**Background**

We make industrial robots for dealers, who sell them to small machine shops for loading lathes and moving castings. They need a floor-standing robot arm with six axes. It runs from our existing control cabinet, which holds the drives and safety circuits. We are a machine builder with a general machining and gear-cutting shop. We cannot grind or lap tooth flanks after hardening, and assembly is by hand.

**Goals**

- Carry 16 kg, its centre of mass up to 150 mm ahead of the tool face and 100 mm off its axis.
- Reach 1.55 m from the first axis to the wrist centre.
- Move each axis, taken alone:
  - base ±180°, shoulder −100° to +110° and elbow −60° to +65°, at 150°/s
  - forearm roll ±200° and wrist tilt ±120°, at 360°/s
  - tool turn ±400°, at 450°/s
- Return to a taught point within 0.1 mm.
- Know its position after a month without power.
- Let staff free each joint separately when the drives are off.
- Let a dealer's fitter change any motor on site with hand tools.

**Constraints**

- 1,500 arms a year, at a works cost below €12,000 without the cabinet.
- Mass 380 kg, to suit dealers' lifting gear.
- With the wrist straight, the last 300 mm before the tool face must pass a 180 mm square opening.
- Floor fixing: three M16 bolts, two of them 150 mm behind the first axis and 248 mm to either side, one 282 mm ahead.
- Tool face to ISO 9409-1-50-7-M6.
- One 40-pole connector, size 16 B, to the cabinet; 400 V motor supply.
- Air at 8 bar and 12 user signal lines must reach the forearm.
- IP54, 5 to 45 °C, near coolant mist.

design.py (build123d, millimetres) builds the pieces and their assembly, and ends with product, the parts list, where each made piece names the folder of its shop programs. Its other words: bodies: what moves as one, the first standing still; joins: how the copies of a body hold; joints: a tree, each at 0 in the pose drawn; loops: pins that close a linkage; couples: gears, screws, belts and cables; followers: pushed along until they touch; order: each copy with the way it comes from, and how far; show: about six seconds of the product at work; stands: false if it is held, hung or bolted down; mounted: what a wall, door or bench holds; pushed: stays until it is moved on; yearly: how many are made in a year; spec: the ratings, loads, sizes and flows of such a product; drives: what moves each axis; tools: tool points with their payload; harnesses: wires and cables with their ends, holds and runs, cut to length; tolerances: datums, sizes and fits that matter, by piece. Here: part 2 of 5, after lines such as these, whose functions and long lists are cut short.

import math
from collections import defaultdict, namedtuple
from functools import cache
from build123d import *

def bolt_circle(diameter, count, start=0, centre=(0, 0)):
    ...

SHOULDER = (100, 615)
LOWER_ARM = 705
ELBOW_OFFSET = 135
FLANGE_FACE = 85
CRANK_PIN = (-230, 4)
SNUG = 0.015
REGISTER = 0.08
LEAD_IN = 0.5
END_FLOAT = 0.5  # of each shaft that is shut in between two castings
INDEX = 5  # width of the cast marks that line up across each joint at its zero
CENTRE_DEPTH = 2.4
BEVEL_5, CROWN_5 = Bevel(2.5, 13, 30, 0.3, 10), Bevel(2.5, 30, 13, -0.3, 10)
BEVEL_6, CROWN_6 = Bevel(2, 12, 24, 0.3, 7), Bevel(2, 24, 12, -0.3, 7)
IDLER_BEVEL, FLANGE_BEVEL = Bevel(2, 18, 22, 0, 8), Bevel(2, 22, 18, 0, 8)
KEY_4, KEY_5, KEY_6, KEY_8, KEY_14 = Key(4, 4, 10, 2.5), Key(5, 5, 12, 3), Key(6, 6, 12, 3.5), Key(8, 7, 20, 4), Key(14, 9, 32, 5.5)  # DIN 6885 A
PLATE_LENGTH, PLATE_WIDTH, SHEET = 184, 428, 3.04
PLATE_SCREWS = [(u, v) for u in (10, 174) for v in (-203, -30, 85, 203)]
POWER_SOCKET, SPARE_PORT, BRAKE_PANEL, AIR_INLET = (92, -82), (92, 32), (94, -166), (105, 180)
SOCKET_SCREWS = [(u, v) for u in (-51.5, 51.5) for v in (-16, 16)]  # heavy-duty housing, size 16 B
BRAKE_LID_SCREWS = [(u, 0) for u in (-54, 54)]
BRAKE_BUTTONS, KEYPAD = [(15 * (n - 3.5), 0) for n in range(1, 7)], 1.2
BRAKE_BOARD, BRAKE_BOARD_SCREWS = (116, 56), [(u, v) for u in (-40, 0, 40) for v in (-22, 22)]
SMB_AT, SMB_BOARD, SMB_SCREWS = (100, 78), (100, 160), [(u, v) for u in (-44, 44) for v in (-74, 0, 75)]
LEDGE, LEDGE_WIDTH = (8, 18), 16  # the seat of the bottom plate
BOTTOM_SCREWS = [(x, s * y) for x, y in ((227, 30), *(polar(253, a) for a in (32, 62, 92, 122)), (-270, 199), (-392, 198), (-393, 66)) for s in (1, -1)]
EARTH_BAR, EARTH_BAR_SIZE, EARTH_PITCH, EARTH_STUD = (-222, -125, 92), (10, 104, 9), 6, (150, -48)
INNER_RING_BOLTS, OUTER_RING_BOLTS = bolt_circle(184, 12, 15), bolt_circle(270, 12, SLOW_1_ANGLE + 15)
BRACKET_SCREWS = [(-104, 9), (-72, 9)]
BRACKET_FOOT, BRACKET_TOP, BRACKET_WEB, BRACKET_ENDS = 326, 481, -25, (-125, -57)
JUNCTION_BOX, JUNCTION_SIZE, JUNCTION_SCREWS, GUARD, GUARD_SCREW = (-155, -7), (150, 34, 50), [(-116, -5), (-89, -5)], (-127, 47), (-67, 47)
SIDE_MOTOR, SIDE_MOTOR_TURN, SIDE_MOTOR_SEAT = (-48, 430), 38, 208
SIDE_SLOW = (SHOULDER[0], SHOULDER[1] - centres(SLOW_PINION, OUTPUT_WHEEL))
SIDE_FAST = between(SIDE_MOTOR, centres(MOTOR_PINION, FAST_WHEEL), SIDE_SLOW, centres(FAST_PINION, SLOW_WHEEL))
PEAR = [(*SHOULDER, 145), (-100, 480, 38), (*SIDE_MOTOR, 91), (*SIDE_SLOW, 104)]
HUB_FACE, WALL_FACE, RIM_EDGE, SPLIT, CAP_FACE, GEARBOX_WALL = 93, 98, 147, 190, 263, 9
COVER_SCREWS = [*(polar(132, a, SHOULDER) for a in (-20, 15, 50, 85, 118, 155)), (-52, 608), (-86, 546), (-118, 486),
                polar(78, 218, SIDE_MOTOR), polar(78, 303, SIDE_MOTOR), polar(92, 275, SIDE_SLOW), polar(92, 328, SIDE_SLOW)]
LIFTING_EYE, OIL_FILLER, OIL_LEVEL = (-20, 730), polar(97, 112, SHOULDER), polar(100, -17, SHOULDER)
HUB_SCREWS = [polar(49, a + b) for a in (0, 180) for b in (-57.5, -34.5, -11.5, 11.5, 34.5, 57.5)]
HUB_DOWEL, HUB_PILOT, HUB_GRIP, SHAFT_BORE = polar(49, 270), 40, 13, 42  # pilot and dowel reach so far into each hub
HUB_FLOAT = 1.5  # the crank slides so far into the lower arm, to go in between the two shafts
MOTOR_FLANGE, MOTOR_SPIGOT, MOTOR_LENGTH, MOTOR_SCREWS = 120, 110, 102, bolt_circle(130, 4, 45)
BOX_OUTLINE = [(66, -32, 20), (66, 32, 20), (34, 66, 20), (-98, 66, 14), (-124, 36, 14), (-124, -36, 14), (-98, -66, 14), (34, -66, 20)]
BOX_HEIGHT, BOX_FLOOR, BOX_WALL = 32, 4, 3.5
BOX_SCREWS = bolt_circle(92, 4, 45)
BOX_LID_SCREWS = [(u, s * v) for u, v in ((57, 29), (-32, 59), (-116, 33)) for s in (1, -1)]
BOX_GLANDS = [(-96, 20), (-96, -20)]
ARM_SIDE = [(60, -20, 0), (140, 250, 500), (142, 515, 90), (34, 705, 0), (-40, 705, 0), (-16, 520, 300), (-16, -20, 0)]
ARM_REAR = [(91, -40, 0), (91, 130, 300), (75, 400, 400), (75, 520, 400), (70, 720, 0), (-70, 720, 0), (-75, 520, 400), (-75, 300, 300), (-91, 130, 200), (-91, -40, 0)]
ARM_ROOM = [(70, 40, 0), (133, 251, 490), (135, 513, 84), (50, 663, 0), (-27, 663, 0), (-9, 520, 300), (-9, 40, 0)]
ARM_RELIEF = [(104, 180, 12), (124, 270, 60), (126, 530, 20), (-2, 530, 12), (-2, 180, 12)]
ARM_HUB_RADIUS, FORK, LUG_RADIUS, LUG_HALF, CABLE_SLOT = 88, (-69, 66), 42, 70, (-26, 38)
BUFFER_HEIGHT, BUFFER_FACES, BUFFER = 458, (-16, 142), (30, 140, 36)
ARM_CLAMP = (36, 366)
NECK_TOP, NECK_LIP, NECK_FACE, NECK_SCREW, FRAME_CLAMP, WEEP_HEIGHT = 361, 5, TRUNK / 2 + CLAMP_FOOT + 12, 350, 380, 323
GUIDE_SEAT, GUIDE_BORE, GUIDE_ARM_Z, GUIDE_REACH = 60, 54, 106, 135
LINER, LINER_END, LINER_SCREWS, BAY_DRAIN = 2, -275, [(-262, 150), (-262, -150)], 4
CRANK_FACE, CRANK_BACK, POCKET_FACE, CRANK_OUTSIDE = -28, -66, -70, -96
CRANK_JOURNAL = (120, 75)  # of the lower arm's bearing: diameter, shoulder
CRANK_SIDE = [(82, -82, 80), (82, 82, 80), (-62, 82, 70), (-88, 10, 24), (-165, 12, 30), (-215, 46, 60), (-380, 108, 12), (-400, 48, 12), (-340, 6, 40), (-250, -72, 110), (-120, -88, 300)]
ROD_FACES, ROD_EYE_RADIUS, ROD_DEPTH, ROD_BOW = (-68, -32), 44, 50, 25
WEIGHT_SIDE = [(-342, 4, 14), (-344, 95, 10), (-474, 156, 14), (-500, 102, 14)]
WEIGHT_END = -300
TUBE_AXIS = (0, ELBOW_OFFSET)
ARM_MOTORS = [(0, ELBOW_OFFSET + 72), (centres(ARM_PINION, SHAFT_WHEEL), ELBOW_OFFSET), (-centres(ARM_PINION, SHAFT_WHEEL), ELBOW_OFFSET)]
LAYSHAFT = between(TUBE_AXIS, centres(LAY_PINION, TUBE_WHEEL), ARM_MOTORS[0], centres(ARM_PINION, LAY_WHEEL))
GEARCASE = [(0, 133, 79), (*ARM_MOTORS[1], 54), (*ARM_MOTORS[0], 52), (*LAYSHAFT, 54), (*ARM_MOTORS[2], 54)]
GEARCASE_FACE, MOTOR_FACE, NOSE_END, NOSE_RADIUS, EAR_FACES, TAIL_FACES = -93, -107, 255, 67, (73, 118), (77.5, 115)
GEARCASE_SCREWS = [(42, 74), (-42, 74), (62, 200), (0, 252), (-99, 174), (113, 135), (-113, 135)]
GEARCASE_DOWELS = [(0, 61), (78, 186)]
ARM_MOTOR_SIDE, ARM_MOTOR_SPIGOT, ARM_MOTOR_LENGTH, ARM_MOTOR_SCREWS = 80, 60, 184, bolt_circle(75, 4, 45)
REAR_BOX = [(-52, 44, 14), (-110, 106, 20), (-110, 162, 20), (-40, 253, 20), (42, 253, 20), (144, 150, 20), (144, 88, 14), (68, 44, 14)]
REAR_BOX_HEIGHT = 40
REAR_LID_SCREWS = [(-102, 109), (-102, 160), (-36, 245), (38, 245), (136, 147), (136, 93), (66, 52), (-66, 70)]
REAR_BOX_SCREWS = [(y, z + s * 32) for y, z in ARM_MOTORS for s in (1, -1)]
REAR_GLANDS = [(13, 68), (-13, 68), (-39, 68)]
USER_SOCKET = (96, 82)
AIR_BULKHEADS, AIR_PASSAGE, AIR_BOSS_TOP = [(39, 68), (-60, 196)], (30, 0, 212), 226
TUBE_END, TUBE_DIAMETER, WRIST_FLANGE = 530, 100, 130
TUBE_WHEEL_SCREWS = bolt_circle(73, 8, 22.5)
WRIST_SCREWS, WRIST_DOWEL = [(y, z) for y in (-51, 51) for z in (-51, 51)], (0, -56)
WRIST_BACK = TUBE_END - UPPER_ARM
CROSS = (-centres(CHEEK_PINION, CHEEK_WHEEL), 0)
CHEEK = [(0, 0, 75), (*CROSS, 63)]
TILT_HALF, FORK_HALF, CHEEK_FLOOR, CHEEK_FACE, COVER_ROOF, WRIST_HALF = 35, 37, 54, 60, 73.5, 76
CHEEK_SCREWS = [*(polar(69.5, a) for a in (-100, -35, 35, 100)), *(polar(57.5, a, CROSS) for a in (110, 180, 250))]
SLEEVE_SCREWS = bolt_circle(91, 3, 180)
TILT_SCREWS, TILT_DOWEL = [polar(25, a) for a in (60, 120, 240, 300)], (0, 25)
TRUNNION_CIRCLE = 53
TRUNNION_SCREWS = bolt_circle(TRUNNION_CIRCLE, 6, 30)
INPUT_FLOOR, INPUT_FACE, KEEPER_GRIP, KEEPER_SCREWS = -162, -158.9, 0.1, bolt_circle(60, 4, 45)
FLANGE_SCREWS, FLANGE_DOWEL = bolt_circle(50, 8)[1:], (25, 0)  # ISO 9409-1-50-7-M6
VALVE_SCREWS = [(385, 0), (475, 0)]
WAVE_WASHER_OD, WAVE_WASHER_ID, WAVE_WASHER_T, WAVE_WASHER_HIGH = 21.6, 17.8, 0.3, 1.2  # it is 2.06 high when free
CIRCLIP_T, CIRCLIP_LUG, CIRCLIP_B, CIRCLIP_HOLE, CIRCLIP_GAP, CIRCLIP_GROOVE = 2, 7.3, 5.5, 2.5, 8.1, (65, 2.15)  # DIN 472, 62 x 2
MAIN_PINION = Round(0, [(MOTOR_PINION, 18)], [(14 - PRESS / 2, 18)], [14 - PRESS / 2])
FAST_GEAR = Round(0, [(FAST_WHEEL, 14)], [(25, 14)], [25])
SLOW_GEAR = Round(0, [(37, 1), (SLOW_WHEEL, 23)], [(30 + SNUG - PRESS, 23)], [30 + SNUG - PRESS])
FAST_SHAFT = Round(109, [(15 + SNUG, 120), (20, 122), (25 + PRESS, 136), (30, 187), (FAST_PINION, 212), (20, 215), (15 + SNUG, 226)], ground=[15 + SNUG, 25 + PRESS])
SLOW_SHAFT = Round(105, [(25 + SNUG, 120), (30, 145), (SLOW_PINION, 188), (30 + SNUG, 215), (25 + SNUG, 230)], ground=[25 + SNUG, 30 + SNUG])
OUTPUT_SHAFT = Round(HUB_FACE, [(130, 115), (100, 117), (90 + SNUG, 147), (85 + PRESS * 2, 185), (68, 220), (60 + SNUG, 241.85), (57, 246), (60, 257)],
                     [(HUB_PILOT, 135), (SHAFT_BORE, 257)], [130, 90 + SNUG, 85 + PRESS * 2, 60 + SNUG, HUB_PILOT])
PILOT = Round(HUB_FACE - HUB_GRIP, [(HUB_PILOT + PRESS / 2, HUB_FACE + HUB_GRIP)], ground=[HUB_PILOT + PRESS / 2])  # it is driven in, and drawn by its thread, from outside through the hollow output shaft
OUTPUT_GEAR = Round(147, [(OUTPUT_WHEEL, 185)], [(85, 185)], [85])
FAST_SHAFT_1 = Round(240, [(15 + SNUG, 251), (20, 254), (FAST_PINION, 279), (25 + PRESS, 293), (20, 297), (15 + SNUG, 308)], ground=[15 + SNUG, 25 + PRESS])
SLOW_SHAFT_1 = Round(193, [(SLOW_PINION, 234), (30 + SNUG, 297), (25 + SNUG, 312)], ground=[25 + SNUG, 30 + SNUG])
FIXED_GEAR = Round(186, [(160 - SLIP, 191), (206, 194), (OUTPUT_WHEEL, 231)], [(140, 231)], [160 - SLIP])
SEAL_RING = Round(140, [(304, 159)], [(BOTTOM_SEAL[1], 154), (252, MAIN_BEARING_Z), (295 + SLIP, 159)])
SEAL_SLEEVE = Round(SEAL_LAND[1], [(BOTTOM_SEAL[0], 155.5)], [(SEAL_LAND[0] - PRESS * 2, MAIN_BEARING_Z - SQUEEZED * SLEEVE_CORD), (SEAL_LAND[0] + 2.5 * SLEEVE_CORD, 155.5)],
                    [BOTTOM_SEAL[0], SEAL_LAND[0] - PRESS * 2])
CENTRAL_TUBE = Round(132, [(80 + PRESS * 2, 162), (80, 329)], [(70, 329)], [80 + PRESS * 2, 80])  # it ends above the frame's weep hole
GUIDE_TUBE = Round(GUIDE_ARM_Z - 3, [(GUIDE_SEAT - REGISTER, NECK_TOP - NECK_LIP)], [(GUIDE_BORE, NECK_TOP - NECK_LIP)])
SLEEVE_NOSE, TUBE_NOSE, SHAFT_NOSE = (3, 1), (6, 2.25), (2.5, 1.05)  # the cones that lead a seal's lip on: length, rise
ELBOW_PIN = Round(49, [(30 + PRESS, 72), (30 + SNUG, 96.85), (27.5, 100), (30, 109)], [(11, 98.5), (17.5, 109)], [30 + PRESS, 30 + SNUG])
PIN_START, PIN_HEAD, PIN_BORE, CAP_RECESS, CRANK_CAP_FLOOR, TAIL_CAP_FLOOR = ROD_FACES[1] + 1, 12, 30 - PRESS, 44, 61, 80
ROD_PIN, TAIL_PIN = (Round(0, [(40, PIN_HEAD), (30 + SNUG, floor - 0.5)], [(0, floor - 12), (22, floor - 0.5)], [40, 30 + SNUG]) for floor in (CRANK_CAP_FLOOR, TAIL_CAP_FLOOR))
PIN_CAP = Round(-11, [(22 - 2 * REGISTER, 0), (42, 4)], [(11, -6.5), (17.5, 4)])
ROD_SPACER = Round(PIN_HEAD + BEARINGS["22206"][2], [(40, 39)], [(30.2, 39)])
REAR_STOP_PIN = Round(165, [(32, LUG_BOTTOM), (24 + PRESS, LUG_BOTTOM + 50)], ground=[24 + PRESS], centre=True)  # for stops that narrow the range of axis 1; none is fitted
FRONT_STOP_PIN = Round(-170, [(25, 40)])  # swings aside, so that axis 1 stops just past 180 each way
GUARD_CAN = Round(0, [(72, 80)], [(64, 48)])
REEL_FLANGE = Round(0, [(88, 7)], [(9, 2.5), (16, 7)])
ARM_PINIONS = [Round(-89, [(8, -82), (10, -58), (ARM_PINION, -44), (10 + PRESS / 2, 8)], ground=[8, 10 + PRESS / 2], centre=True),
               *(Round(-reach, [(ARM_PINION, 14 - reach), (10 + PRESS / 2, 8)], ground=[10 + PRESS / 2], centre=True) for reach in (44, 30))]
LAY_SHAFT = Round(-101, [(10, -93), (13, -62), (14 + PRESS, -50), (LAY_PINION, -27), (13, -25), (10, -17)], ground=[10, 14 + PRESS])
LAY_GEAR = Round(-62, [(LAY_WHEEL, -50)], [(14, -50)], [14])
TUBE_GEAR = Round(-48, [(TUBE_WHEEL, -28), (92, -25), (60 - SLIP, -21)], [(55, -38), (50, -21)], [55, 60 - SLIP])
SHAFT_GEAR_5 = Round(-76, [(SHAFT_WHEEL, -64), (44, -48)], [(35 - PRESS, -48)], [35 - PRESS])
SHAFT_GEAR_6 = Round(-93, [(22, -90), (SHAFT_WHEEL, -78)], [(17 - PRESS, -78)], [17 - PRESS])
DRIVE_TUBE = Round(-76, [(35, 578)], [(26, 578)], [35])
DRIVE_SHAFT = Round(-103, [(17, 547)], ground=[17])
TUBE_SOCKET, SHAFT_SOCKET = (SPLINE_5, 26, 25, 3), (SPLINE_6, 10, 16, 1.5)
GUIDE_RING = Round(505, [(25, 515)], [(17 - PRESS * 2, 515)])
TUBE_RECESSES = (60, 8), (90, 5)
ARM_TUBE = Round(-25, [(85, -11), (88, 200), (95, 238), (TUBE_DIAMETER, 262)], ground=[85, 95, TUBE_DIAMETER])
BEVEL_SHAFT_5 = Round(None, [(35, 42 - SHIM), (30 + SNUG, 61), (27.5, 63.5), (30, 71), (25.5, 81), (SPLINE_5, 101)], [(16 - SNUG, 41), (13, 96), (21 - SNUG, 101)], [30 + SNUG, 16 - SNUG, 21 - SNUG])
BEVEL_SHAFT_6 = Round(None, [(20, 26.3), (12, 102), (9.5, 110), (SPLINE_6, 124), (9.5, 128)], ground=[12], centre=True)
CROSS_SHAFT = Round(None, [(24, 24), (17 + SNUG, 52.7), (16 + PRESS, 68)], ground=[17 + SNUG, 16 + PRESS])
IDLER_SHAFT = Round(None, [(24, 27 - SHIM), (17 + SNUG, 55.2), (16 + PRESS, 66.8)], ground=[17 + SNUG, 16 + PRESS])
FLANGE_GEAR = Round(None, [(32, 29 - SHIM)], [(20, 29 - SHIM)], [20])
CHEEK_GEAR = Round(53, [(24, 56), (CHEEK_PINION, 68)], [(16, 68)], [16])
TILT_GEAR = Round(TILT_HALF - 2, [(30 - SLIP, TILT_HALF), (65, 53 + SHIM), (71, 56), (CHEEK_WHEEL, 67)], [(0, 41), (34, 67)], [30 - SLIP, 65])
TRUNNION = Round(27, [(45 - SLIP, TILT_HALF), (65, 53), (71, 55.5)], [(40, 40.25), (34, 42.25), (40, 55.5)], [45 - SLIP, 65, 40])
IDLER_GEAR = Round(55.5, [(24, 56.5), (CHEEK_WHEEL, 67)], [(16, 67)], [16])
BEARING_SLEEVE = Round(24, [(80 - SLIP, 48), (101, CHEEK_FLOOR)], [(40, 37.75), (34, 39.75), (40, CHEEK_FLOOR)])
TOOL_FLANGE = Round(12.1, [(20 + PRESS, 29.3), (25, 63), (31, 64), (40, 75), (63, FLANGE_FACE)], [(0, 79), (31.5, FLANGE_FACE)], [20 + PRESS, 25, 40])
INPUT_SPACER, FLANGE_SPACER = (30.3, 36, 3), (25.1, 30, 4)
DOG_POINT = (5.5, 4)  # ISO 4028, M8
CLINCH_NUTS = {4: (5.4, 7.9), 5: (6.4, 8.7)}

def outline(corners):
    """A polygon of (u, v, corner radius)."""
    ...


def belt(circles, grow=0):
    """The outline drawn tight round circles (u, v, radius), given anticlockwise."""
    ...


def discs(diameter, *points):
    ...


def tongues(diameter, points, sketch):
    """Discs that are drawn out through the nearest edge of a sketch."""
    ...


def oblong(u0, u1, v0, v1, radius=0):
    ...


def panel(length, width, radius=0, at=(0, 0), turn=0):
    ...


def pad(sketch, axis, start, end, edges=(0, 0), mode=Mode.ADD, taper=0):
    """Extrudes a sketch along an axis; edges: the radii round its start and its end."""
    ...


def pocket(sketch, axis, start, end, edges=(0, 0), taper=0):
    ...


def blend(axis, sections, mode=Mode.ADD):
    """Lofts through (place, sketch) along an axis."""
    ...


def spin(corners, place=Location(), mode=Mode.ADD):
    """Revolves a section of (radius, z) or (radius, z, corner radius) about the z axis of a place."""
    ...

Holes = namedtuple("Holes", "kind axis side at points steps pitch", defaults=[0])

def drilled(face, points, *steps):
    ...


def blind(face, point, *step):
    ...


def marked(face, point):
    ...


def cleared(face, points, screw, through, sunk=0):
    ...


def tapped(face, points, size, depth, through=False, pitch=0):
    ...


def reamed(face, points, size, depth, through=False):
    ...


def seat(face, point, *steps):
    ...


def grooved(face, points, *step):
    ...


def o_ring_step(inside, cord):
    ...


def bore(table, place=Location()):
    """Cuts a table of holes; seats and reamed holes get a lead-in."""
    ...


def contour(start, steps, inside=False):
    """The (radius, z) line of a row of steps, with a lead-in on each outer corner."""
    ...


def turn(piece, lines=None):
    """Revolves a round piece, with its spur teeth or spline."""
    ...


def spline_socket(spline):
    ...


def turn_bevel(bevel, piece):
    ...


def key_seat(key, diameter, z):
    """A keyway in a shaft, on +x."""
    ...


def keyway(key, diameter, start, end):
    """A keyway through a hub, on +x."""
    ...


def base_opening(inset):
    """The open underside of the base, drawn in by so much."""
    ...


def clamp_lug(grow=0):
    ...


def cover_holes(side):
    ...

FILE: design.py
def cover_casting(side):
    axis = Plane((SHOULDER[0], 0, SHOULDER[1]), (0, 0, -1), (0, side, 0)).location
    swell = [(*SHOULDER, 112), (-18, 560, 34), (*SIDE_FAST, 24), (*SIDE_SLOW, 87)]
    ridge = [(10, 672, 36), (-80, 536, 24), (0, 585, 30)]
    with BuildPart() as room:
        spin([(0, 189), (119, 189), (117, 220, 20), (85, 245, 10), (0, 245)], axis)
        pad(belt([(*SHOULDER, 100), (*SIDE_SLOW, 77)]), "y", side * 189, side * 222, (0, 5), taper=1.5)
        pad(discs(42, SIDE_FAST), "y", side * 189, side * 215)
        pocket(discs(112, SHOULDER), "y", side * 216, side * 250, taper=-3)
        pocket(discs(68, SIDE_SLOW), "y", side * 215, side * 246, taper=-3)
        for plug in (OIL_FILLER, OIL_LEVEL):
            pocket(discs(40, plug), "y", side * 222, side * 250, taper=-3)
    with BuildPart() as cover:
        blend("y", [(side * SPLIT, belt(PEAR)), (side * 201, belt(PEAR, -0.5)), (side * 204, belt(PEAR, -2)), (side * 206, belt(PEAR, -6))])
        spin([(0, 195), (142, 195), (139, 220, 36), (80, 261, 30), (74, CAP_FACE), (0, CAP_FACE)], axis)
        blend("y", [(side * 200, belt(swell, 8)), (side * 228, belt(swell, 3)), (side * 235, belt(swell, -3)), (side * 238, belt(swell, -13))])
        blend("y", [(side * 200, belt(ridge)), (side * 214, belt(ridge, -3)), (side * 221, belt(ridge, -9)), (side * 226, belt(ridge, -21))])
        pad(discs(48, SIDE_FAST), "y", side * 220, side * 242, (0, 3), taper=4)
        pad(discs(30, OIL_LEVEL), "y", side * 226, side * CAP_FACE, (0, 1.5), taper=3)
        for recess in tongues(19, COVER_SCREWS[:9] + COVER_SCREWS[11:], belt(PEAR)):
            pocket(recess, "y", side * 203, side * CAP_FACE)
        pocket(panel(123.5, 123.5, 14, SIDE_MOTOR, SIDE_MOTOR_TURN), "y", side * 206, side * CAP_FACE)
        pad(panel(MOTOR_FLANGE, MOTOR_FLANGE, 22, SIDE_MOTOR, SIDE_MOTOR_TURN), "y", side * 195, side * SIDE_MOTOR_SEAT)
        add(room.part, mode=Mode.SUBTRACT)
    return cover.part


def side_cover(side):
    with BuildPart() as cover:
        add(cover_casting(side))
        bore(cover_holes(side))
    return cover.part


def make_left_gearbox_cover():
    return side_cover(1)


def make_right_gearbox_cover():
    return side_cover(-1)


BOX_HOLES = {
    "lid": tapped(("z", 1, BOX_HEIGHT), BOX_LID_SCREWS, 4, 10),
    "motor": cleared(("z", 1, BOX_FLOOR), BOX_SCREWS, 5, BOX_FLOOR),
    "glands": tapped(("z", 1, BOX_FLOOR), BOX_GLANDS, 20, BOX_FLOOR, through=True, pitch=1.5)}
REAR_BOX_HOLES = {
    "lid": tapped(("z", 1, REAR_BOX_HEIGHT), REAR_LID_SCREWS, 4, 10),
    "motor": cleared(("z", 1, BOX_FLOOR), REAR_BOX_SCREWS, 5, BOX_FLOOR),
    "glands": tapped(("z", 1, BOX_FLOOR), [*REAR_GLANDS, *AIR_BULKHEADS, USER_SOCKET], 20, BOX_FLOOR, through=True, pitch=1.5)}


def box_casting(corners, height, lid_screws, windows):
    with BuildPart() as room:
        pad(Face(outline(corners).wire().offset_2d(-BOX_WALL)), "z", height + 1, BOX_FLOOR, (0, 2), taper=2)
        for boss in tongues(11, lid_screws, outline(corners)):
            pocket(boss, "z", height + 2, 0, taper=-2)
    with BuildPart() as box:
        pad(outline(corners), "z", height, 0, (0, 3), taper=1)
        add(room.part, mode=Mode.SUBTRACT)
        for window in windows:
            pocket(window, "z", -1, BOX_FLOOR + 1, taper=-4)
    return box.part


def terminal_box_casting():
    return box_casting(BOX_OUTLINE, BOX_HEIGHT, BOX_LID_SCREWS, [discs(72)])


def make_terminal_box():
    with BuildPart() as box:
        add(terminal_box_casting())
        bore(BOX_HOLES)
    return box.part


def rear_box_casting():
    return box_casting(REAR_BOX, REAR_BOX_HEIGHT, REAR_LID_SCREWS, [discs(50, at) for at in ARM_MOTORS])


def make_rear_box():
    with BuildPart() as box:
        add(rear_box_casting())
        bore(REAR_BOX_HOLES)
    return box.part


# ---- Lower arm, crank and rod

ARM_HOLES = {
    "hub": cleared(("y", 1, HUB_FACE), HUB_SCREWS, 10, HUB_FACE - FORK[1]),
    "dowel": reamed(("y", 1, HUB_FACE), [HUB_DOWEL], 10 - 2 * SNUG, HUB_FACE - FORK[1], through=True),
    "pilot": seat(("y", 1, HUB_FACE), (0, 0), (HUB_PILOT, HUB_GRIP)),
    "bearing": seat(("y", -1, HUB_FLOAT - HUB_FACE), (0, 0), (150, 18), (143, HUB_FACE - HUB_FLOAT + FORK[0])),
    "left pin": seat(("y", 1, LUG_HALF + 1), (0, LOWER_ARM), (30, LUG_HALF + 1 - ELBOW_PIN.start)),
    "right pin": seat(("y", -1, -LUG_HALF - 1), (0, LOWER_ARM), (30, LUG_HALF + 1 - ELBOW_PIN.start)),
    "left pin screw": tapped(("y", 1, ELBOW_PIN.start), [(0, LOWER_ARM)], 10, ELBOW_PIN.start - CABLE_SLOT[1], through=True),
    "right pin screw": tapped(("y", -1, -ELBOW_PIN.start), [(0, LOWER_ARM)], 10, 18),
    "left straps": tapped(("y", 1, 75), [(BUFFER_FACES[0] + 24, BUFFER_HEIGHT), (BUFFER_FACES[1] - 24, BUFFER_HEIGHT)], 6, 11, through=True),
    "right straps": tapped(("y", -1, -75), [(BUFFER_FACES[0] + 24, BUFFER_HEIGHT), (BUFFER_FACES[1] - 24, BUFFER_HEIGHT)], 6, 11, through=True),
    "left fixture": drilled(("y", 1, 91), [(35, 86)], (9, 34)),
    "right fixture": drilled(("y", -1, -91), [(35, 86)], (9, 34)),
    "cheek": drilled(("y", -1, -91), [(24, 130)], (8, 30)),
    "clamp": cleared(("x", -1, -20), [ARM_CLAMP], 6, 11)}


def lower_arm_casting():
    with BuildPart() as beam:
        pad(outline(ARM_SIDE), "y", -100, 100)
        pad(outline(ARM_REAR), "x", -100, 200, mode=Mode.INTERSECT)
        fillet([e for e in beam.edges() if e.bounding_box().size.Z > 1], 11)
    with BuildPart() as arm:
        add(beam.part)
        for side in (1, -1):
            pad(belt([(0, 0, ARM_HUB_RADIUS), (48, 112, 48)]), "y", side * 50, side * 90, (0, 8))
            pad(discs(164), "y", side * 80, HUB_FACE if side > 0 else HUB_FLOAT - HUB_FACE)
        pad(belt([(0, LOWER_ARM, LUG_RADIUS), (16, 650, 42)]), "y", -LUG_HALF + 1, LUG_HALF - 1, (6, 6))
        pad(discs(60, (0, LOWER_ARM)), "y", -LUG_HALF - 1, LUG_HALF + 1)
        pad(panel(10, INDEX, 0, (LUG_RADIUS + 1, LOWER_ARM)), "y", 50, LUG_HALF - 3)  # zero marks
        pad(panel(10, INDEX, 0, (ARM_HUB_RADIUS - 1, 0)), "y", FORK[1] + 2, 87)
        pad(oblong(-63, 63, 316, 432, 5), "x", -17, -12)
        pad(oblong(6, 60, 335, 395, 5), "x", -20, -12, (2, 0))
        pad(oblong(-60, -4, 322, 425, 5), "x", -18, -12)
        pocket(outline(ARM_ROOM), "y", -64, 64, (6, 6))
        pocket(outline(ARM_RELIEF), "y", -68, 68, (3, 3))
        pocket(outline([(FORK[0], -100, 0), (FORK[1], -100, 0), (FORK[1], 100, 30), (20, 150, 30), (FORK[0], 150, 16)]), "x", -100, 30)
        pocket(outline([(FORK[0], -100, 0), (FORK[1], -100, 0), (FORK[1], 90, 60), (0, 170, 36), (FORK[0], 104, 40)]), "x", 29, 160)
        pocket(oblong(4, 62, 160, 224, 10), "x", -30, 5)
        pocket(oblong(*CABLE_SLOT, 632, 780, 20), "x", -60, 90)
        pad(discs(40, (0, LOWER_ARM)), "y", CABLE_SLOT[0] - 1, CABLE_SLOT[0] + 12, (0, 11))
    return arm.part


def make_lower_arm():
    with BuildPart() as arm:
        add(lower_arm_casting())
        bore(ARM_HOLES)
    return arm.part


def rod_pin_holes(outside, floor):
    return {"pin": seat(("y", 1, POCKET_FACE), CRANK_PIN, (PIN_BORE, POCKET_FACE - PIN_START + floor + 1)), "cap": drilled(("y", -1, outside), [CRANK_PIN], (CAP_RECESS, PIN_START - floor - outside))}


CRANK_HOLES = {
    "hub": cleared(("y", 1, CRANK_FACE), HUB_SCREWS, 10, HUB_FACE + CRANK_FACE, 13),
    "dowel way": drilled(("y", 1, CRANK_FACE), [HUB_DOWEL], (11, HUB_FACE + CRANK_FACE - HUB_GRIP - 2)),
    "dowel": reamed(("y", -1, -HUB_FACE), [HUB_DOWEL], 10 - 2 * SNUG, HUB_GRIP + 2, through=True),
    "pilot": seat(("y", -1, -HUB_FACE), (0, 0), (HUB_PILOT, HUB_GRIP)),
    **rod_pin_holes(CRANK_OUTSIDE, CRANK_CAP_FLOOR)}


def crank_casting():
    hub, (journal, shoulder) = Rot(90, 0, 0), CRANK_JOURNAL
    with BuildPart() as weight:
        pad(outline(WEIGHT_SIDE), "y", POCKET_FACE - 2, -140, (8, 0))
        blend("y", [(-140, outline(WEIGHT_SIDE)),
                    (-195, outline([(-352, 12, 14), (-350, 98, 10), (-470, 154, 14), (-495, 100, 14)])),
                    (-240, outline([(-361, 19, 14), (-354, 100, 10), (-462, 150, 14), (-486, 96, 14)])),
                    (WEIGHT_END + 4, outline([(-358, 34, 14), (-356, 100, 10), (-440, 140, 14), (-460, 97, 14)])),
                    (WEIGHT_END, outline([(-363, 44, 10), (-361, 97, 6), (-434, 131, 10), (-451, 98, 10)]))])
        blend("x", [(-270, oblong(-93, -80, -44, 50, 5)), (-350, oblong(-150, -80, 16, 92, 5))])
        heel, toe = (Vector(x, 0, z) for x, z, _ in (WEIGHT_SIDE[0], WEIGHT_SIDE[3]))
        extrude(Plane(heel, toe - heel, (toe - heel).cross(Vector(0, 1, 0))) * oblong(22, 104, -138, -90, 6), -1.5, mode=Mode.SUBTRACT)
    with BuildPart() as crank:
        pad(outline(CRANK_SIDE), "y", CRANK_OUTSIDE, CRANK_FACE, (7, 7))
        pocket(outline([(-95, -26, 0), (-190, -42, 200), (-300, POCKET_FACE - 2, 0), (-420, POCKET_FACE - 2, 0), (-420, -26, 0)]), "z", -120, 120)
        pocket(belt([(*CRANK_PIN, ROD_EYE_RADIUS + 4), (-140, 66, 34), (-290, 40, 50)]), "y", POCKET_FACE - 2, 0)
        spin([(0, -CRANK_BACK), (116, -CRANK_BACK, 12), (160, 97), (0, 97)], hub, Mode.SUBTRACT)
        pad(discs(54, CRANK_PIN), "y", -80, POCKET_FACE)
        add(weight.part)
        spin([(0, 60), (65, 60), (65, shoulder), (journal / 2, shoulder), (journal / 2, HUB_FACE), (0, HUB_FACE)], hub)
    return crank.part


def make_crank():
    with BuildPart() as crank:
        add(crank_casting())
        bore(CRANK_HOLES)
    return crank.part


ROD_HOLES = {end: seat(("y", 1, ROD_FACES[1]), (0, z), (62, ROD_FACES[1] - PIN_START + ROD_SPACER.start), (52, 36)) for end, z in (("lower", 0), ("upper", LOWER_ARM))}
ROD_HOLES["circlips"] = grooved(("y", 1, PIN_START - PIN_HEAD + CIRCLIP_GROOVE[1]), [(0, 0), (0, LOWER_ARM)], *CIRCLIP_GROOVE)
ROD_HOLES["fixture"] = cleared(("y", 1, ROD_FACES[1] - 12), [(-14, 74), (-14, LOWER_ARM - 74)], 6, 12)


def rod_casting():
    middle, half = sum(ROD_FACES) / 2, ROD_DEPTH / 2
    line = [(0, 0, 0), (-ROD_BOW, 130, 300), (-ROD_BOW, LOWER_ARM - 130, 300), (0, LOWER_ARM, 0)]
    web = [(-11, 58, 14), *line[1:3], (-11, LOWER_ARM - 58, 14)]
    shank, hollow = (outline([(x + wide, z, r) for x, z, r in row] + [(x - wide, z, r) for x, z, r in row[::-1]]) for row, wide in ((line, half), (web, half - 7)))
    with BuildPart() as rod:
        for face, side in zip(ROD_FACES, (-1, 1)):
            pad(shank, "y", middle, face - side * 3, (0, 4), taper=2)
            for z in (0, LOWER_ARM):
                pad(discs(2 * ROD_EYE_RADIUS, (0, z)), "y", middle, face, (0, 3), taper=2)
            pocket(hollow, "y", face, face - side * 12, (0, 4), taper=20)
    return rod.part


def make_parallel_rod():
    with BuildPart() as rod:
        add(rod_casting())
        bore(ROD_HOLES)
    return rod.part


# ---- Upper arm

ALONG_X = Plane((0, 0, 0), (0, 1, 0), (1, 0, 0)).location
TUBE_LINE = Pos(0, *TUBE_AXIS) * ALONG_X
ELBOW_HOLES = {
    "screws": tapped(("x", -1, GEARCASE_FACE), GEARCASE_SCREWS, 6, 15),
    "dowels": reamed(("x", -1, GEARCASE_FACE), GEARCASE_DOWELS, 6, 9),
    "rear": seat(("x", -1, -25), TUBE_AXIS, (111, 0.8), (110, 13.5), (103, 20)),
    "layshaft": seat(("x", -1, -25), LAYSHAFT, (26, 8), (22, 9)),
    "pinion": seat(("x", -1, -25), ARM_MOTORS[0], (22, 7 + WAVE_WASHER_HIGH)),
    "pad": tapped(("y", 1, 100), [(2, 126), (42, 126)], 8, 14),
    "front": seat(("x", 1, NOSE_END), TUBE_AXIS, (120, 30), (113, 38)),
    "left": seat(("y", 1, EAR_FACES[1]), (0, 0), (62, 8), (55, 34), (47, 45)),
    "right": seat(("y", -1, -EAR_FACES[1]), (0, 0), (62, 8), (55, 34), (47, 45)),
    "oil": tapped(("y", -1, -120), [(-59, ELBOW_OFFSET)], 10, 9, through=True, pitch=1),
    "air out": Holes("tap", "z", 1, AIR_BOSS_TOP, [AIR_PASSAGE[:2]], [(10, 9), (9, 15)], 1),
    "air in": Holes("tap", "y", 1, 22, [AIR_PASSAGE[::2]], [(10, 9), (9, 28)], 1)}


def elbow_casting():
    with BuildPart() as room:
        pad(belt(GEARCASE, -8), "x", GEARCASE_FACE - 1, -46, (0, 4))
        pad(belt([(*TUBE_AXIS, 68), (*ARM_MOTORS[0], 18), (*LAYSHAFT, 22)]), "x", -50, -25)
        pocket(discs(15, *GEARCASE_SCREWS, *GEARCASE_DOWELS), "x", GEARCASE_FACE - 2, -66)
        spin([(0, -6), (55, -6), (58, 20), (58, 200), (54, 218), (0, 218)], TUBE_LINE)
    with BuildPart() as housing:
        pad(belt(GEARCASE), "x", GEARCASE_FACE, -28, (0, 24))
        pad(belt([(*TUBE_AXIS, 76), (*ARM_MOTORS[0], 26), (*LAYSHAFT, 30)]), "x", -50, -10, (0, 10))
        spin([(0, -20), (72, -20), (NOSE_RADIUS - 1, 150), (NOSE_RADIUS - 1, 205, 20), (NOSE_RADIUS + 2, 220, 20), (NOSE_RADIUS + 1, NOSE_END), (0, NOSE_END)], TUBE_LINE)
        pad(outline([(-34, 62, 8), (60, 72, 30), (150, 100, 10), (60, 150, 20), (-34, 150, 8)]), "y", -78, 78, (6, 6))
        pad(oblong(-12, 56, 112, 172, 12), "y", 40, 100, (0, 4))
        pad(panel(28, 36, 5, (AIR_PASSAGE[0], 4)), "z", 196, AIR_BOSS_TOP, (0, 2))
        pad(discs(24, (150, 160)), "y", 40, 76, (0, 3))
        pad(belt([(0, 0, 43), (22, 100, 44), (-20, 100, 26)]), "y", EAR_FACES[0], 97, (4, 8))
        pad(discs(90), "y", EAR_FACES[0] + 1, 108, (0, 5))
        pad(discs(78), "y", 100, EAR_FACES[1])
        pad(belt([(0, 0, 43), (22, 100, 44), (-20, 100, 26)]), "y", -EAR_FACES[0], -104, (4, 10))
        pad(belt([(0, 0, 46), (-40, 36, 28), (*CRANK_PIN, 38), (-108, -32, 32)]), "y", -TAIL_FACES[0], -TAIL_FACES[1], (5, 12))
        blend("x", [(-30, oblong(-100, -16, 52, 96, 6)), (-90, oblong(-104, -64, 34, 92, 6)), (-92, oblong(-104, -66, 33, 72, 6)), (-124, oblong(-104, -76, 24, 50, 6))])
        pad(discs(74), "y", -100, -EAR_FACES[1])
        pad(oblong(-88, -52, 43, 62, 4) - oblong(-81, -59, 49, 66, 2), "y", 16, 22)
        pad(discs(54, CRANK_PIN), "y", -80, POCKET_FACE)
        pad(panel(10, INDEX, 0, (LUG_RADIUS + 1, 0)), "y", EAR_FACES[0] + 2, 92)  # zero marks
        pad(panel(10, INDEX, 0, (-NOSE_RADIUS, ELBOW_OFFSET)), "x", NOSE_END - 22, NOSE_END - 2)
        add(room.part, mode=Mode.SUBTRACT)
    return housing.part


TAIL_HOLES = rod_pin_holes(-TAIL_FACES[1], TAIL_CAP_FLOOR)


def make_elbow_housing():
    with BuildPart() as housing:
        add(elbow_casting())
        bore(ELBOW_HOLES)
        bore(TAIL_HOLES)
    return housing.part


MOTOR_PLATE_HOLES = {
    "screws": cleared(("x", -1, MOTOR_FACE), GEARCASE_SCREWS, 6, 14, 6.5),
    "motor screws": tapped(("x", -1, MOTOR_FACE), [(y + u, z + v) for y, z in ARM_MOTORS for u, v in ARM_MOTOR_SCREWS], 5, 8),
    **{f"motor {n}": seat(("x", -1, MOTOR_FACE), at, o_ring_step(ARM_MOTOR_SPIGOT, 1.5), (ARM_MOTOR_SPIGOT, 3.5), (24, 14)) for n, at in enumerate(ARM_MOTORS, 4)},
    "dowels": reamed(("x", 1, GEARCASE_FACE), GEARCASE_DOWELS, 6, 8),
    "shaft": seat(("x", 1, GEARCASE_FACE), TUBE_AXIS, (35, 10), (30, 11)),
    "layshaft": seat(("x", 1, GEARCASE_FACE), LAYSHAFT, (26, 8 + END_FLOAT), (22, 9.5))}


def motor_plate_casting(stock=0):
    with BuildPart() as plate:
        pad(belt(GEARCASE, 1), "x", GEARCASE_FACE + stock, MOTOR_FACE - stock, taper=2)
    return plate.part


def make_motor_plate():
    with BuildPart() as plate:
        add(motor_plate_casting())
        bore(MOTOR_PLATE_HOLES)
    return plate.part


TUBE_HOLES = {
    "wheel": tapped(("z", -1, ARM_TUBE.start), TUBE_WHEEL_SCREWS, 6, 14),
    "wrist": drilled(("z", 1, TUBE_END), WRIST_SCREWS, (9, 16)),
    "dowel": reamed(("z", 1, TUBE_END), [WRIST_DOWEL], 6, 8),
    "valve": tapped(("y", 1, 58), [(v, u) for u, v in VALVE_SCREWS], 6, 10)}


def arm_tube_body(journals, bore_end, face):
    """The tube along z, with its turned lines left to the caller."""
    radius = TUBE_DIAMETER / 2
    with BuildPart() as tube:
        spin([*journals, (radius - 1, 262), (radius - 1, 490, 30), (radius + 10, TUBE_END - 15), *face, (41, TUBE_END - 15), (44, TUBE_END - 30), (44, 262), (39, 200), (39, 20), (27, 5), *bore_end])
        pad(panel(WRIST_FLANGE, WRIST_FLANGE, 20) - discs(100), "z", TUBE_END - 16, face[0][1])
        pad(oblong(-18, 18, 365, 495, 8), "y", 40.5, 58)
        pad(panel(6, INDEX, 0, (-radius, 0)), "z", 270, 290)  # zero mark
    return tube.part


def make_arm_tube():
    start, ((rear, rear_depth), (front, depth)) = ARM_TUBE.start, TUBE_RECESSES
    with BuildPart() as tube:
        add(arm_tube_body(contour(start, ARM_TUBE.outside), [(27, start + rear_depth), (rear / 2, start + rear_depth), (rear / 2, start + LEAD_IN), (rear / 2 + LEAD_IN, start)],
                          [(60, TUBE_END), (front / 2 + LEAD_IN, TUBE_END), (front / 2, TUBE_END - LEAD_IN), (front / 2, TUBE_END - depth), (41, TUBE_END - depth)]))
        bore(TUBE_HOLES)
    return tube.part


# ---- Wrist

def cheek_holes(side):
    face = ("y", side, side * CHEEK_FACE)
    return {
        "wheel room": drilled(face, [(0, 0)], (127, CHEEK_FACE - CHEEK_FLOOR)),
        "pinion room": drilled(face, [CROSS], (103, 12)),
        "bearing": seat(("y", side, side * CHEEK_FLOOR), (0, 0), (85, 11), (75, CHEEK_FLOOR - FORK_HALF)),
        "sleeve": seat(("y", side, side * 48), CROSS, (80, 25)),
        "sleeve screws": tapped(("y", side, side * 48), [(CROSS[0] + u, v) for u, v in SLEEVE_SCREWS], 4, 8),
        "cover": tapped(face, CHEEK_SCREWS, 4, 10)}


WRIST_HOLES = {
    "screws": tapped(("x", -1, WRIST_BACK), WRIST_SCREWS, 8, 18, through=True),
    "dowel": reamed(("x", -1, WRIST_BACK), [WRIST_DOWEL], 6, 9),
    "keeper face": drilled(("x", -1, INPUT_FLOOR), [(0, 0)], (74, INPUT_FACE - INPUT_FLOOR)),
    "input": seat(("x", -1, INPUT_FACE), (0, 0), (47, 18 - KEEPER_GRIP), (41, 30))}
KEEPER_HOLES = {"keeper": tapped(("x", -1, INPUT_FACE), KEEPER_SCREWS, 4, 11), "grease": Holes("tap", "z", 1, 63.5, [(-104, 0)], [(10, 11), (9, 26)], 1)}


def wrist_casting():
    with BuildPart() as wrist:
        pad(belt(CHEEK), "y", -CHEEK_FACE, CHEEK_FACE)
        blend("x", [(WRIST_BACK + 10, panel(112, 114, 36)), (-110, panel(116, 122, 22))])
        pad(panel(WRIST_FLANGE, WRIST_FLANGE, 20), "x", WRIST_BACK, WRIST_BACK + 18, (0, 4))
        pad(discs(90 - REGISTER), "x", WRIST_BACK - 4, WRIST_BACK)
        pocket(outline([(90, -90, 0), (90, 90, 0), (-98, 90, 0), (-52, 11, 10), (-52, -11, 10), (-98, -90, 0)]) + discs(104), "y", -FORK_HALF, FORK_HALF)
        pocket(discs(78), "x", WRIST_BACK - 5, INPUT_FLOOR)
        pad(panel(5, INDEX, 0, (CHEEK[0][2], 0)), "y", FORK_HALF + 1, CHEEK_FLOOR)  # zero mark
        pocket(discs(80.5, CROSS), "y", -23.5, 23.5)
    return wrist.part


def make_wrist_housing():
    with BuildPart() as wrist:
        add(wrist_casting())
        for table in (WRIST_HOLES, KEEPER_HOLES, cheek_holes(1), cheek_holes(-1)):
            bore(table)
    return wrist.part


WRIST_COVER_HOLES = {"screws": cleared(("z", 1, WRIST_HALF), CHEEK_SCREWS, 4, 16, 11)}


def wrist_cover_casting():
    with BuildPart() as cover:
        pad(belt(CHEEK), "z", CHEEK_FACE, WRIST_HALF - 2, (0, 5), taper=2)
        spin([(0, 65), (73, 65), (72, WRIST_HALF - 1, 6), (40, WRIST_HALF + 1, 100), (0, WRIST_HALF + 1)])
        pocket(belt(CHEEK, -11.5), "z", CHEEK_FACE - 1, 70, (0, 2), taper=2)
        spin([(0, 69), (17, 69), (12, COVER_ROOF), (0, COVER_ROOF)], mode=Mode.SUBTRACT)
    return cover.part


def make_wrist_cover():
    with BuildPart() as cover:
        add(wrist_cover_casting())
        bore(WRIST_COVER_HOLES)
    return cover.part


TILT_HOLES = {
    "front": seat(("x", 1, 72), (0, 0), (55, 8), (47, 24), (42, 28)),
    "rear": seat(("x", -1, -32), (0, 0), (50, 61), (47, 76)),
    "hub": seat(("y", 1, TILT_HALF), (0, 0), (30, 2.5)),
    "screws": tapped(("y", 1, TILT_HALF), TILT_SCREWS, 6, 12.5),
    "dowel": reamed(("y", 1, TILT_HALF), [TILT_DOWEL], 6, 7),
    "idler": seat(("y", -1, -TILT_HALF), (0, 0), (45, 8.5), (41, 22)),
    "trunnion": tapped(("y", -1, -TILT_HALF), TRUNNION_SCREWS, 4, 8.2)}


def tilt_casting():
    with BuildPart() as body:
        pad(panel(66, 70, 12), "x", -32, 34, (0, 8))
        pad(discs(62), "y", -TILT_HALF, TILT_HALF)
        pad(panel(12, INDEX, 0, (64, 0)), "y", 30, TILT_HALF - 0.7)  # zero mark
        spin([(0, 20), (32.5, 20), (32.5, 72), (0, 72)], ALONG_X)
    return body.part


def make_tilt_body():
    with BuildPart() as body:
        add(tilt_casting())
        bore(TILT_HOLES)
    return body.part


# ---- Shafts, gears and pins

# Keys: size, diameter of the seat, place along the shaft
MOTOR_KEY, FAST_KEY, SLOW_KEY, OUTPUT_KEY = (KEY_5, 14, -79), (KEY_6, 25, 129), (KEY_8, 30, 199), (KEY_14, 85, 166)
FAST_KEY_1, SLOW_KEY_1, LAY_KEY = (KEY_6, 25, 286), (KEY_8, 30, 265), (KEY_4, 14, -56)
DRIVE_TUBE_KEY, DRIVE_SHAFT_KEY = (KEY_4, 35, -70), (KEY_4, 17, -85)
CROSS_KEY, FLANGE_KEY = (KEY_4, 16, 61), (KEY_5, 20, 21)

OUTPUT_SHAFT_HOLES = {"hub": tapped(("z", -1, HUB_FACE), HUB_SCREWS, 10, 15.5), "dowel": reamed(("z", -1, HUB_FACE), [HUB_DOWEL], 10, 12)}

SEAL_RING_HOLES = {"screws": cleared(("z", -1, SEAL_RING.start), OUTER_RING_BOLTS, 10, 16, 10.5)}
SUMP = Rot(0, 0, 10)
SUMP_HOLES = {"plug": Holes("tap", "x", 1, 152, [(0, 148)], [(10, 10), (9, 14)], 1), "way": blind(("x", 1, 152), (0, 148), 4, 28.5), "well": blind(("z", 1, 154), (123.5, 0), 4, 9)}
FIXED_GEAR_HOLES = {"ring": tapped(("z", -1, 191), INNER_RING_BOLTS, 10, 20)}
TUBE_GEAR_HOLES = {"screws": cleared(("z", -1, TUBE_GEAR.start), TUBE_WHEEL_SCREWS, 6, 23, 6.5)}
TILT_GEAR_HOLES = {"screws": cleared(("z", 1, 67), TILT_SCREWS, 6, 32, 8), "dowel": reamed(("z", -1, TILT_HALF), [(0, -TILT_DOWEL[1])], 6, 7)}
TRUNNION_HOLES = {"screws": cleared(("z", 1, 55.5), TRUNNION_SCREWS, 4, 20.5, 7.5)}
IDLER_GEAR_HOLES = {"access": drilled(("z", 1, 67), bolt_circle(TRUNNION_CIRCLE, 6, 20), (10, 10.5))}
IDLER_SHAFT_HOLES = {"end": tapped(("z", 1, IDLER_SHAFT.outside[-1][1]), [(0, 0)], 5, 11)}
PILOT_HOLES = {"pull": tapped(("z", -1, PILOT.start), [(0, 0)], 12, 2 * HUB_GRIP, through=True, pitch=1.75)}
ROD_PIN_HOLES, TAIL_PIN_HOLES = ({"end": tapped(("z", 1, pin.inside[0][1]), [(0, 0)], 10, 17), "centre": marked(("z", -1, 0), (0, 0))} for pin in (ROD_PIN, TAIL_PIN))
SLEEVE_HOLES = {"screws": cleared(("z", 1, CHEEK_FLOOR), SLEEVE_SCREWS, 4, 6)}
FLANGE_HOLES = {"tool": tapped(("z", 1, FLANGE_FACE), FLANGE_SCREWS, 6, 10, through=True), "dowel": reamed(("z", 1, FLANGE_FACE), [FLANGE_DOWEL], 6, 10, through=True),
                "end": tapped(("z", -1, TOOL_FLANGE.start), [(0, 0)], 8, 19), "zero": marked(("x", 1, 31.5), (0, 80))}
DRIVE_SHAFT_HOLES = {"socket": drilled(("z", 1, DRIVE_SHAFT.outside[-1][1]), [(0, 0)], (SHAFT_SOCKET[1], 24))}
STOP_PIN_HOLES = {"pivot": drilled(("x", 1, 12.5), [(0, 0)], (8.2, 25))}
GUIDE_TUBE_HOLES = {"dog": drilled(("x", 1, GUIDE_SEAT / 2), [(0, NECK_SCREW)], (DOG_POINT[0] + 0.1, 4))}
GUARD_NOSE, GUARD_FLAT = 16, -35
GUARD_HOLES = {"screw": tapped(("x", -1, GUARD_FLAT), [(0, GUARD_SCREW[0] - GUARD[0])], 5, 12)}


def shaft(piece, key=None, holes=None, bevel=None, nose=None):
    with BuildPart() as part:
        turn_bevel(bevel, piece) if bevel else turn(piece, nose and nosed_contour(piece, nose))
        if key:
            key_seat(*key)
        if piece.centre:
            spin([(0, -CENTRE_DEPTH), (CENTRE_DEPTH * math.tan(math.pi / 6), 0), (0, 0)], Pos(0, 0, piece.outside[-1][1]), Mode.SUBTRACT)
        bore(holes or {})
    return part.part


def wheel(piece, key, bevel=None, holes=None):
    with BuildPart() as part:
        turn_bevel(bevel, piece) if bevel else turn(piece)
        keyway(*key[:2], (piece.start or 0) - 1, piece.outside[-1][1] + 1)
        bore(holes or {})
    return part.part


def splined_shaft(piece, key, socket, holes=None, nose=None):
    (spline, hole, depth, cone), end = socket, piece.outside[-1][1]
    with BuildPart() as part:
        add(shaft(piece, key, holes, nose=nose))
        pocket(spline_socket(spline), "z", end - depth, end)
        spin([(0, end - cone), (hole / 2, end - cone), (hole / 2 + cone, end), (0, end)], mode=Mode.SUBTRACT)
    return part.part


def make_hub_pilot():
    return shaft(PILOT, holes=PILOT_HOLES)


def make_main_pinion():
    return wheel(MAIN_PINION, MOTOR_KEY)


def make_fast_gear():
    return wheel(FAST_GEAR, FAST_KEY)


def make_slow_gear():
    return wheel(SLOW_GEAR, SLOW_KEY)


def make_output_gear():
    return wheel(OUTPUT_GEAR, OUTPUT_KEY)


def make_fast_shaft():
    return shaft(FAST_SHAFT, FAST_KEY)


def make_slow_shaft():
    return shaft(SLOW_SHAFT, SLOW_KEY)


def make_output_shaft():
    return shaft(OUTPUT_SHAFT, OUTPUT_KEY, OUTPUT_SHAFT_HOLES)


def make_fast_shaft_of_axis_1():
    return shaft(FAST_SHAFT_1, FAST_KEY_1)


def make_slow_shaft_of_axis_1():
    return shaft(SLOW_SHAFT_1, SLOW_KEY_1)


def make_fixed_gear():
    return shaft(FIXED_GEAR, holes=FIXED_GEAR_HOLES)


def make_seal_ring():
    with BuildPart() as ring:
        add(shaft(SEAL_RING, holes=SEAL_RING_HOLES))
        bore(SUMP_HOLES, SUMP)
    return ring.part


def nosed_contour(piece, nose):
    """A round piece whose end leads a seal's lip on."""
    *outer, (r, _), (_, end) = contour(piece.start, piece.outside)
    return [*outer, (r, end - nose[0]), (r - nose[1], end)], contour(piece.start, piece.inside or [(0, end)], True)


def make_seal_sleeve():
    return shaft(SEAL_SLEEVE, nose=SLEEVE_NOSE)


def make_central_tube():
    return shaft(CENTRAL_TUBE, nose=TUBE_NOSE)


def guide_contour():
    """The mouth where the trunk leaves is flared."""
    _, (r, _), *inner = contour(GUIDE_TUBE.start, GUIDE_TUBE.inside, True)
    return contour(GUIDE_TUBE.start, GUIDE_TUBE.outside), [(r + 2, GUIDE_TUBE.start), (r + 1, GUIDE_TUBE.start + 1), (r, GUIDE_TUBE.start + 4), *inner]


def make_guide_tube():
    with BuildPart() as tube:
        turn(GUIDE_TUBE, guide_contour())
        bore(GUIDE_TUBE_HOLES)
    return tube.part


def make_elbow_pin():
    return shaft(ELBOW_PIN)


def make_rod_spacer():
    return shaft(ROD_SPACER)


def make_rear_stop_pin():
    return shaft(REAR_STOP_PIN)


def make_front_stop_pin():
    return shaft(FRONT_STOP_PIN, holes=STOP_PIN_HOLES)


def make_reel_flange():
    return shaft(REEL_FLANGE)


def make_pinion_of_axis_4():
    return shaft(ARM_PINIONS[0])


def make_pinion_of_axis_5():
    return shaft(ARM_PINIONS[1])


def make_pinion_of_axis_6():
    return shaft(ARM_PINIONS[2])


def make_layshaft():
    return shaft(LAY_SHAFT, LAY_KEY)


def make_lay_gear():
    return wheel(LAY_GEAR, LAY_KEY)


def make_tube_gear():
    return shaft(TUBE_GEAR, holes=TUBE_GEAR_HOLES)


def make_shaft_gear_of_axis_5():
    return wheel(SHAFT_GEAR_5, DRIVE_TUBE_KEY)


def make_shaft_gear_of_axis_6():
    return wheel(SHAFT_GEAR_6, DRIVE_SHAFT_KEY)


def make_drive_tube():
    return splined_shaft(DRIVE_TUBE, DRIVE_TUBE_KEY, TUBE_SOCKET)


def make_drive_shaft():
    return splined_shaft(DRIVE_SHAFT, DRIVE_SHAFT_KEY, SHAFT_SOCKET, DRIVE_SHAFT_HOLES, SHAFT_NOSE)


def make_guide_ring():
    return shaft(GUIDE_RING)


def make_input_spacer():
    return make_washer(*INPUT_SPACER)


def make_flange_spacer():
    return make_washer(*FLANGE_SPACER)


def make_trunnion():
    return shaft(TRUNNION, holes=TRUNNION_HOLES)


def make_bevel_shaft_of_axis_5():
    return shaft(BEVEL_SHAFT_5, bevel=BEVEL_5)


def make_bevel_shaft_of_axis_6():
    return shaft(BEVEL_SHAFT_6, bevel=BEVEL_6)


def make_crown_shaft_of_axis_5():
    return shaft(CROSS_SHAFT, CROSS_KEY, bevel=CROWN_5)


def make_crown_shaft_of_axis_6():
    return shaft(CROSS_SHAFT, CROSS_KEY, bevel=CROWN_6)


def make_idler_bevel_shaft():
    return shaft(IDLER_SHAFT, CROSS_KEY, IDLER_SHAFT_HOLES, IDLER_BEVEL)


def make_flange_bevel_gear():
    return wheel(FLANGE_GEAR, FLANGE_KEY, FLANGE_BEVEL)


def make_cheek_gear():
    return wheel(CHEEK_GEAR, CROSS_KEY)


def make_tilt_gear():
    return shaft(TILT_GEAR, holes=TILT_GEAR_HOLES)


def make_idler_gear():
    return wheel(IDLER_GEAR, CROSS_KEY, holes=IDLER_GEAR_HOLES)


def make_bearing_sleeve():
    return shaft(BEARING_SLEEVE, holes=SLEEVE_HOLES)


def make_tool_flange():
    return shaft(TOOL_FLANGE, FLANGE_KEY, FLANGE_HOLES)


def make_rod_pin():
    return shaft(ROD_PIN, holes=ROD_PIN_HOLES)


def make_tail_pin():
    return shaft(TAIL_PIN, holes=TAIL_PIN_HOLES)


def make_pin_cap():
    return shaft(PIN_CAP)


def guard_contour():
    diameter, end = GUARD_CAN.outside[0]
    return [(diameter / 2, 0), (diameter / 2, end, GUARD_NOSE)], contour(0, [*GUARD_CAN.inside, (0, end)], True)


def make_cable_guard():
    outer, inner = guard_contour()
    with BuildPart() as can:
        spin(outer + inner[::-1])
        pocket(oblong(-20, 20, -1, 90), "x", GUARD_FLAT, -40)
        bore(GUARD_HOLES)
    return can.part


# ---- Sheet metal, buffers and boards

def shifted(points, by):
    return [(u + by[0], v + by[1]) for u, v in points]


PLATE_WINDOWS = [(86, 35, POWER_SOCKET), (86, 35, SPARE_PORT), (92, 14, BRAKE_PANEL)]
BATTERY_AT, BATTERY_SCREWS = (110, -26), [(-35, 0), (35, 0)]
CONNECTOR_PLATE_HOLES = {
    "rim": cleared(("z", 1, SHEET), PLATE_SCREWS, 5, SHEET),
    "socket": drilled(("z", 1, SHEET), shifted(SOCKET_SCREWS, POWER_SOCKET), (CLINCH_NUTS[4][0], SHEET)),
    "spare": drilled(("z", 1, SHEET), shifted(SOCKET_SCREWS, SPARE_PORT), (CLINCH_NUTS[4][0], SHEET)),
    "brake lid": drilled(("z", 1, SHEET), shifted(BRAKE_LID_SCREWS, BRAKE_PANEL), (CLINCH_NUTS[4][0], SHEET)),
    "brake board": tapped(("z", 1, SHEET), shifted(BRAKE_BOARD_SCREWS, BRAKE_PANEL), 3, SHEET, through=True),
    "measurement board": tapped(("z", 1, SHEET), shifted([(u, -v) for u, v in SMB_SCREWS], SMB_AT), 3, SHEET, through=True),
    "battery": tapped(("z", 1, SHEET), shifted([(u, -v) for u, v in BATTERY_SCREWS], BATTERY_AT), 3, SHEET, through=True),
    "earth": tapped(("z", 1, SHEET), [EARTH_STUD], 5, SHEET, through=True),
    "air": drilled(("z", 1, SHEET), [AIR_INLET], (16.5, SHEET))}
BLANKING_PLATE, BLANKING_LIP, BRAKE_LID = (116, 48, 5), (32, 17), (120, 20, 5)  # the lip: its outside from the middle, height
BLANKING_HOLES = {"screws": cleared(("z", 1, SHEET), SOCKET_SCREWS, 4, SHEET)}
BRAKE_LID_HOLES = {"screws": cleared(("z", 1, SHEET), BRAKE_LID_SCREWS, 4, SHEET), "buttons": drilled(("z", 1, SHEET), BRAKE_BUTTONS, (11.5, SHEET))}
BOX_LID_HOLES = {"screws": cleared(("z", 1, SHEET), BOX_LID_SCREWS, 4, SHEET)}
REAR_LID_HOLES = {"screws": cleared(("z", 1, SHEET), REAR_LID_SCREWS, 4, SHEET)}
BOTTOM_PLATE_HOLES = {"screws": cleared(("z", -1, 0), BOTTOM_SCREWS, 5, SHEET), "liner": drilled(("z", 1, SHEET), LINER_SCREWS, (CLINCH_NUTS[4][0], SHEET)),
                      "drain": drilled(("z", 1, SHEET), [(0, 0)], (BAY_DRAIN, SHEET))}
LINER_HOLES = {"screws": drilled(("z", 1, LINER), LINER_SCREWS, (5, LINER)), "drain": drilled(("z", 1, LINER), [(0, 0)], (2 * BAY_DRAIN, LINER))}
GUIDE_ARM_HOLES = {"tube": drilled(("z", 1, SHEET), [(0, 0)], (GUIDE_SEAT + 0.2, SHEET)), "clamp": cleared(("z", 1, SHEET), [(GUIDE_REACH, 0)], 6, SHEET)}
KEEPER_RING_HOLES = {"bore": drilled(("z", 1, SHEET), [(0, 0)], (43, SHEET)), "screws": cleared(("z", 1, SHEET), KEEPER_SCREWS, 4, SHEET)}
KEEPER_RING, BOTTOM_PLATE_GAP = 72, 2
# Channels lie on their web: width outside, the legs at -x and +x, length
BUFFER_STRAP = (150 + 2 * SHEET, 40, 40, 28)
STRAP_HOLES = {side: cleared(("x", side, side * BUFFER_STRAP[0] / 2), [(0, 24 + SHEET)], 6, SHEET) for side in (-1, 1)}
BOX_BRACKET = (BRACKET_TOP - BRACKET_FOOT, 46, 87, BRACKET_ENDS[1] - BRACKET_ENDS[0])


def on_bracket(points):
    return [(x - sum(BRACKET_ENDS) / 2, y - BRACKET_WEB) for x, y in points]


BRACKET_HOLES = {"foot": cleared(("x", -1, -BOX_BRACKET[0] / 2), on_bracket(BRACKET_SCREWS), 6, SHEET),
                 "access": drilled(("x", 1, BOX_BRACKET[0] / 2), on_bracket(BRACKET_SCREWS), (16, SHEET)),
                 "box": drilled(("x", 1, BOX_BRACKET[0] / 2), on_bracket(JUNCTION_SCREWS), (CLINCH_NUTS[5][0], SHEET)),
                 "guard": cleared(("x", 1, BOX_BRACKET[0] / 2), on_bracket([GUARD_SCREW]), 5, SHEET)}


def flat(sketch, holes, thickness=SHEET):
    with BuildPart() as part:
        pad(sketch, "z", 0, thickness)
        bore(holes)
    return part.part


def channel(sizes, holes):
    width, left, right, length = sizes
    x, t = width / 2, SHEET
    with BuildPart() as part:
        pad(outline([(-x, left, 0), (-x, 0, 2 * t), (x, 0, 2 * t), (x, right, 0), (x - t, right, 0), (x - t, t, t), (t - x, t, t), (t - x, left, 0)]), "y", -length / 2, length / 2)
        bore(holes)
    return part.part


def connector_plate_outline():
    return oblong(0, PLATE_LENGTH, -PLATE_WIDTH / 2, PLATE_WIDTH / 2, 10) - [panel(length, width, 2, at) for length, width, at in PLATE_WINDOWS]


def make_connector_plate():
    return flat(connector_plate_outline(), CONNECTOR_PLATE_HOLES)


def make_bottom_plate():
    return flat(base_opening(BOTTOM_PLATE_GAP), BOTTOM_PLATE_HOLES)


def liner_outline():
    return (base_opening(LEDGE_WIDTH + 3) & oblong(LINER_END, 300, -300, 300)) - clamp_lug(-3)


def make_glide_liner():
    return flat(liner_outline(), LINER_HOLES, LINER)


def guide_arm_outline():
    return belt([(0, 0, 40), (GUIDE_REACH, 0, 11)])


def make_guide_arm():
    return flat(guide_arm_outline(), GUIDE_ARM_HOLES)


def make_keeper_ring():
    return flat(discs(KEEPER_RING), KEEPER_RING_HOLES)


def blanking_outline(reach):
    length, width, radius = BLANKING_PLATE
    return outline([(-length / 2, -width / 2, radius), (length / 2, -width / 2, radius), (length / 2, reach, 0), (-length / 2, reach, 0)])


def make_blanking_plate():
    (length, width, _), (y, high), t = BLANKING_PLATE, BLANKING_LIP, SHEET
    with BuildPart() as plate:
        pad(outline([(-width / 2, 0, 0), (y, 0, 2 * t), (y, high, 0), (y - t, high, 0), (y - t, t, t), (-width / 2, t, 0)]), "x", -length / 2, length / 2)
        pad(blanking_outline(y), "z", 0, high, mode=Mode.INTERSECT)
        bore(BLANKING_HOLES)
    return plate.part


def make_brake_button_lid():
    return flat(panel(*BRAKE_LID), BRAKE_LID_HOLES)


def make_terminal_box_lid():
    return flat(outline(BOX_OUTLINE), BOX_LID_HOLES)


def make_rear_box_lid():
    return flat(outline(REAR_BOX), REAR_LID_HOLES)
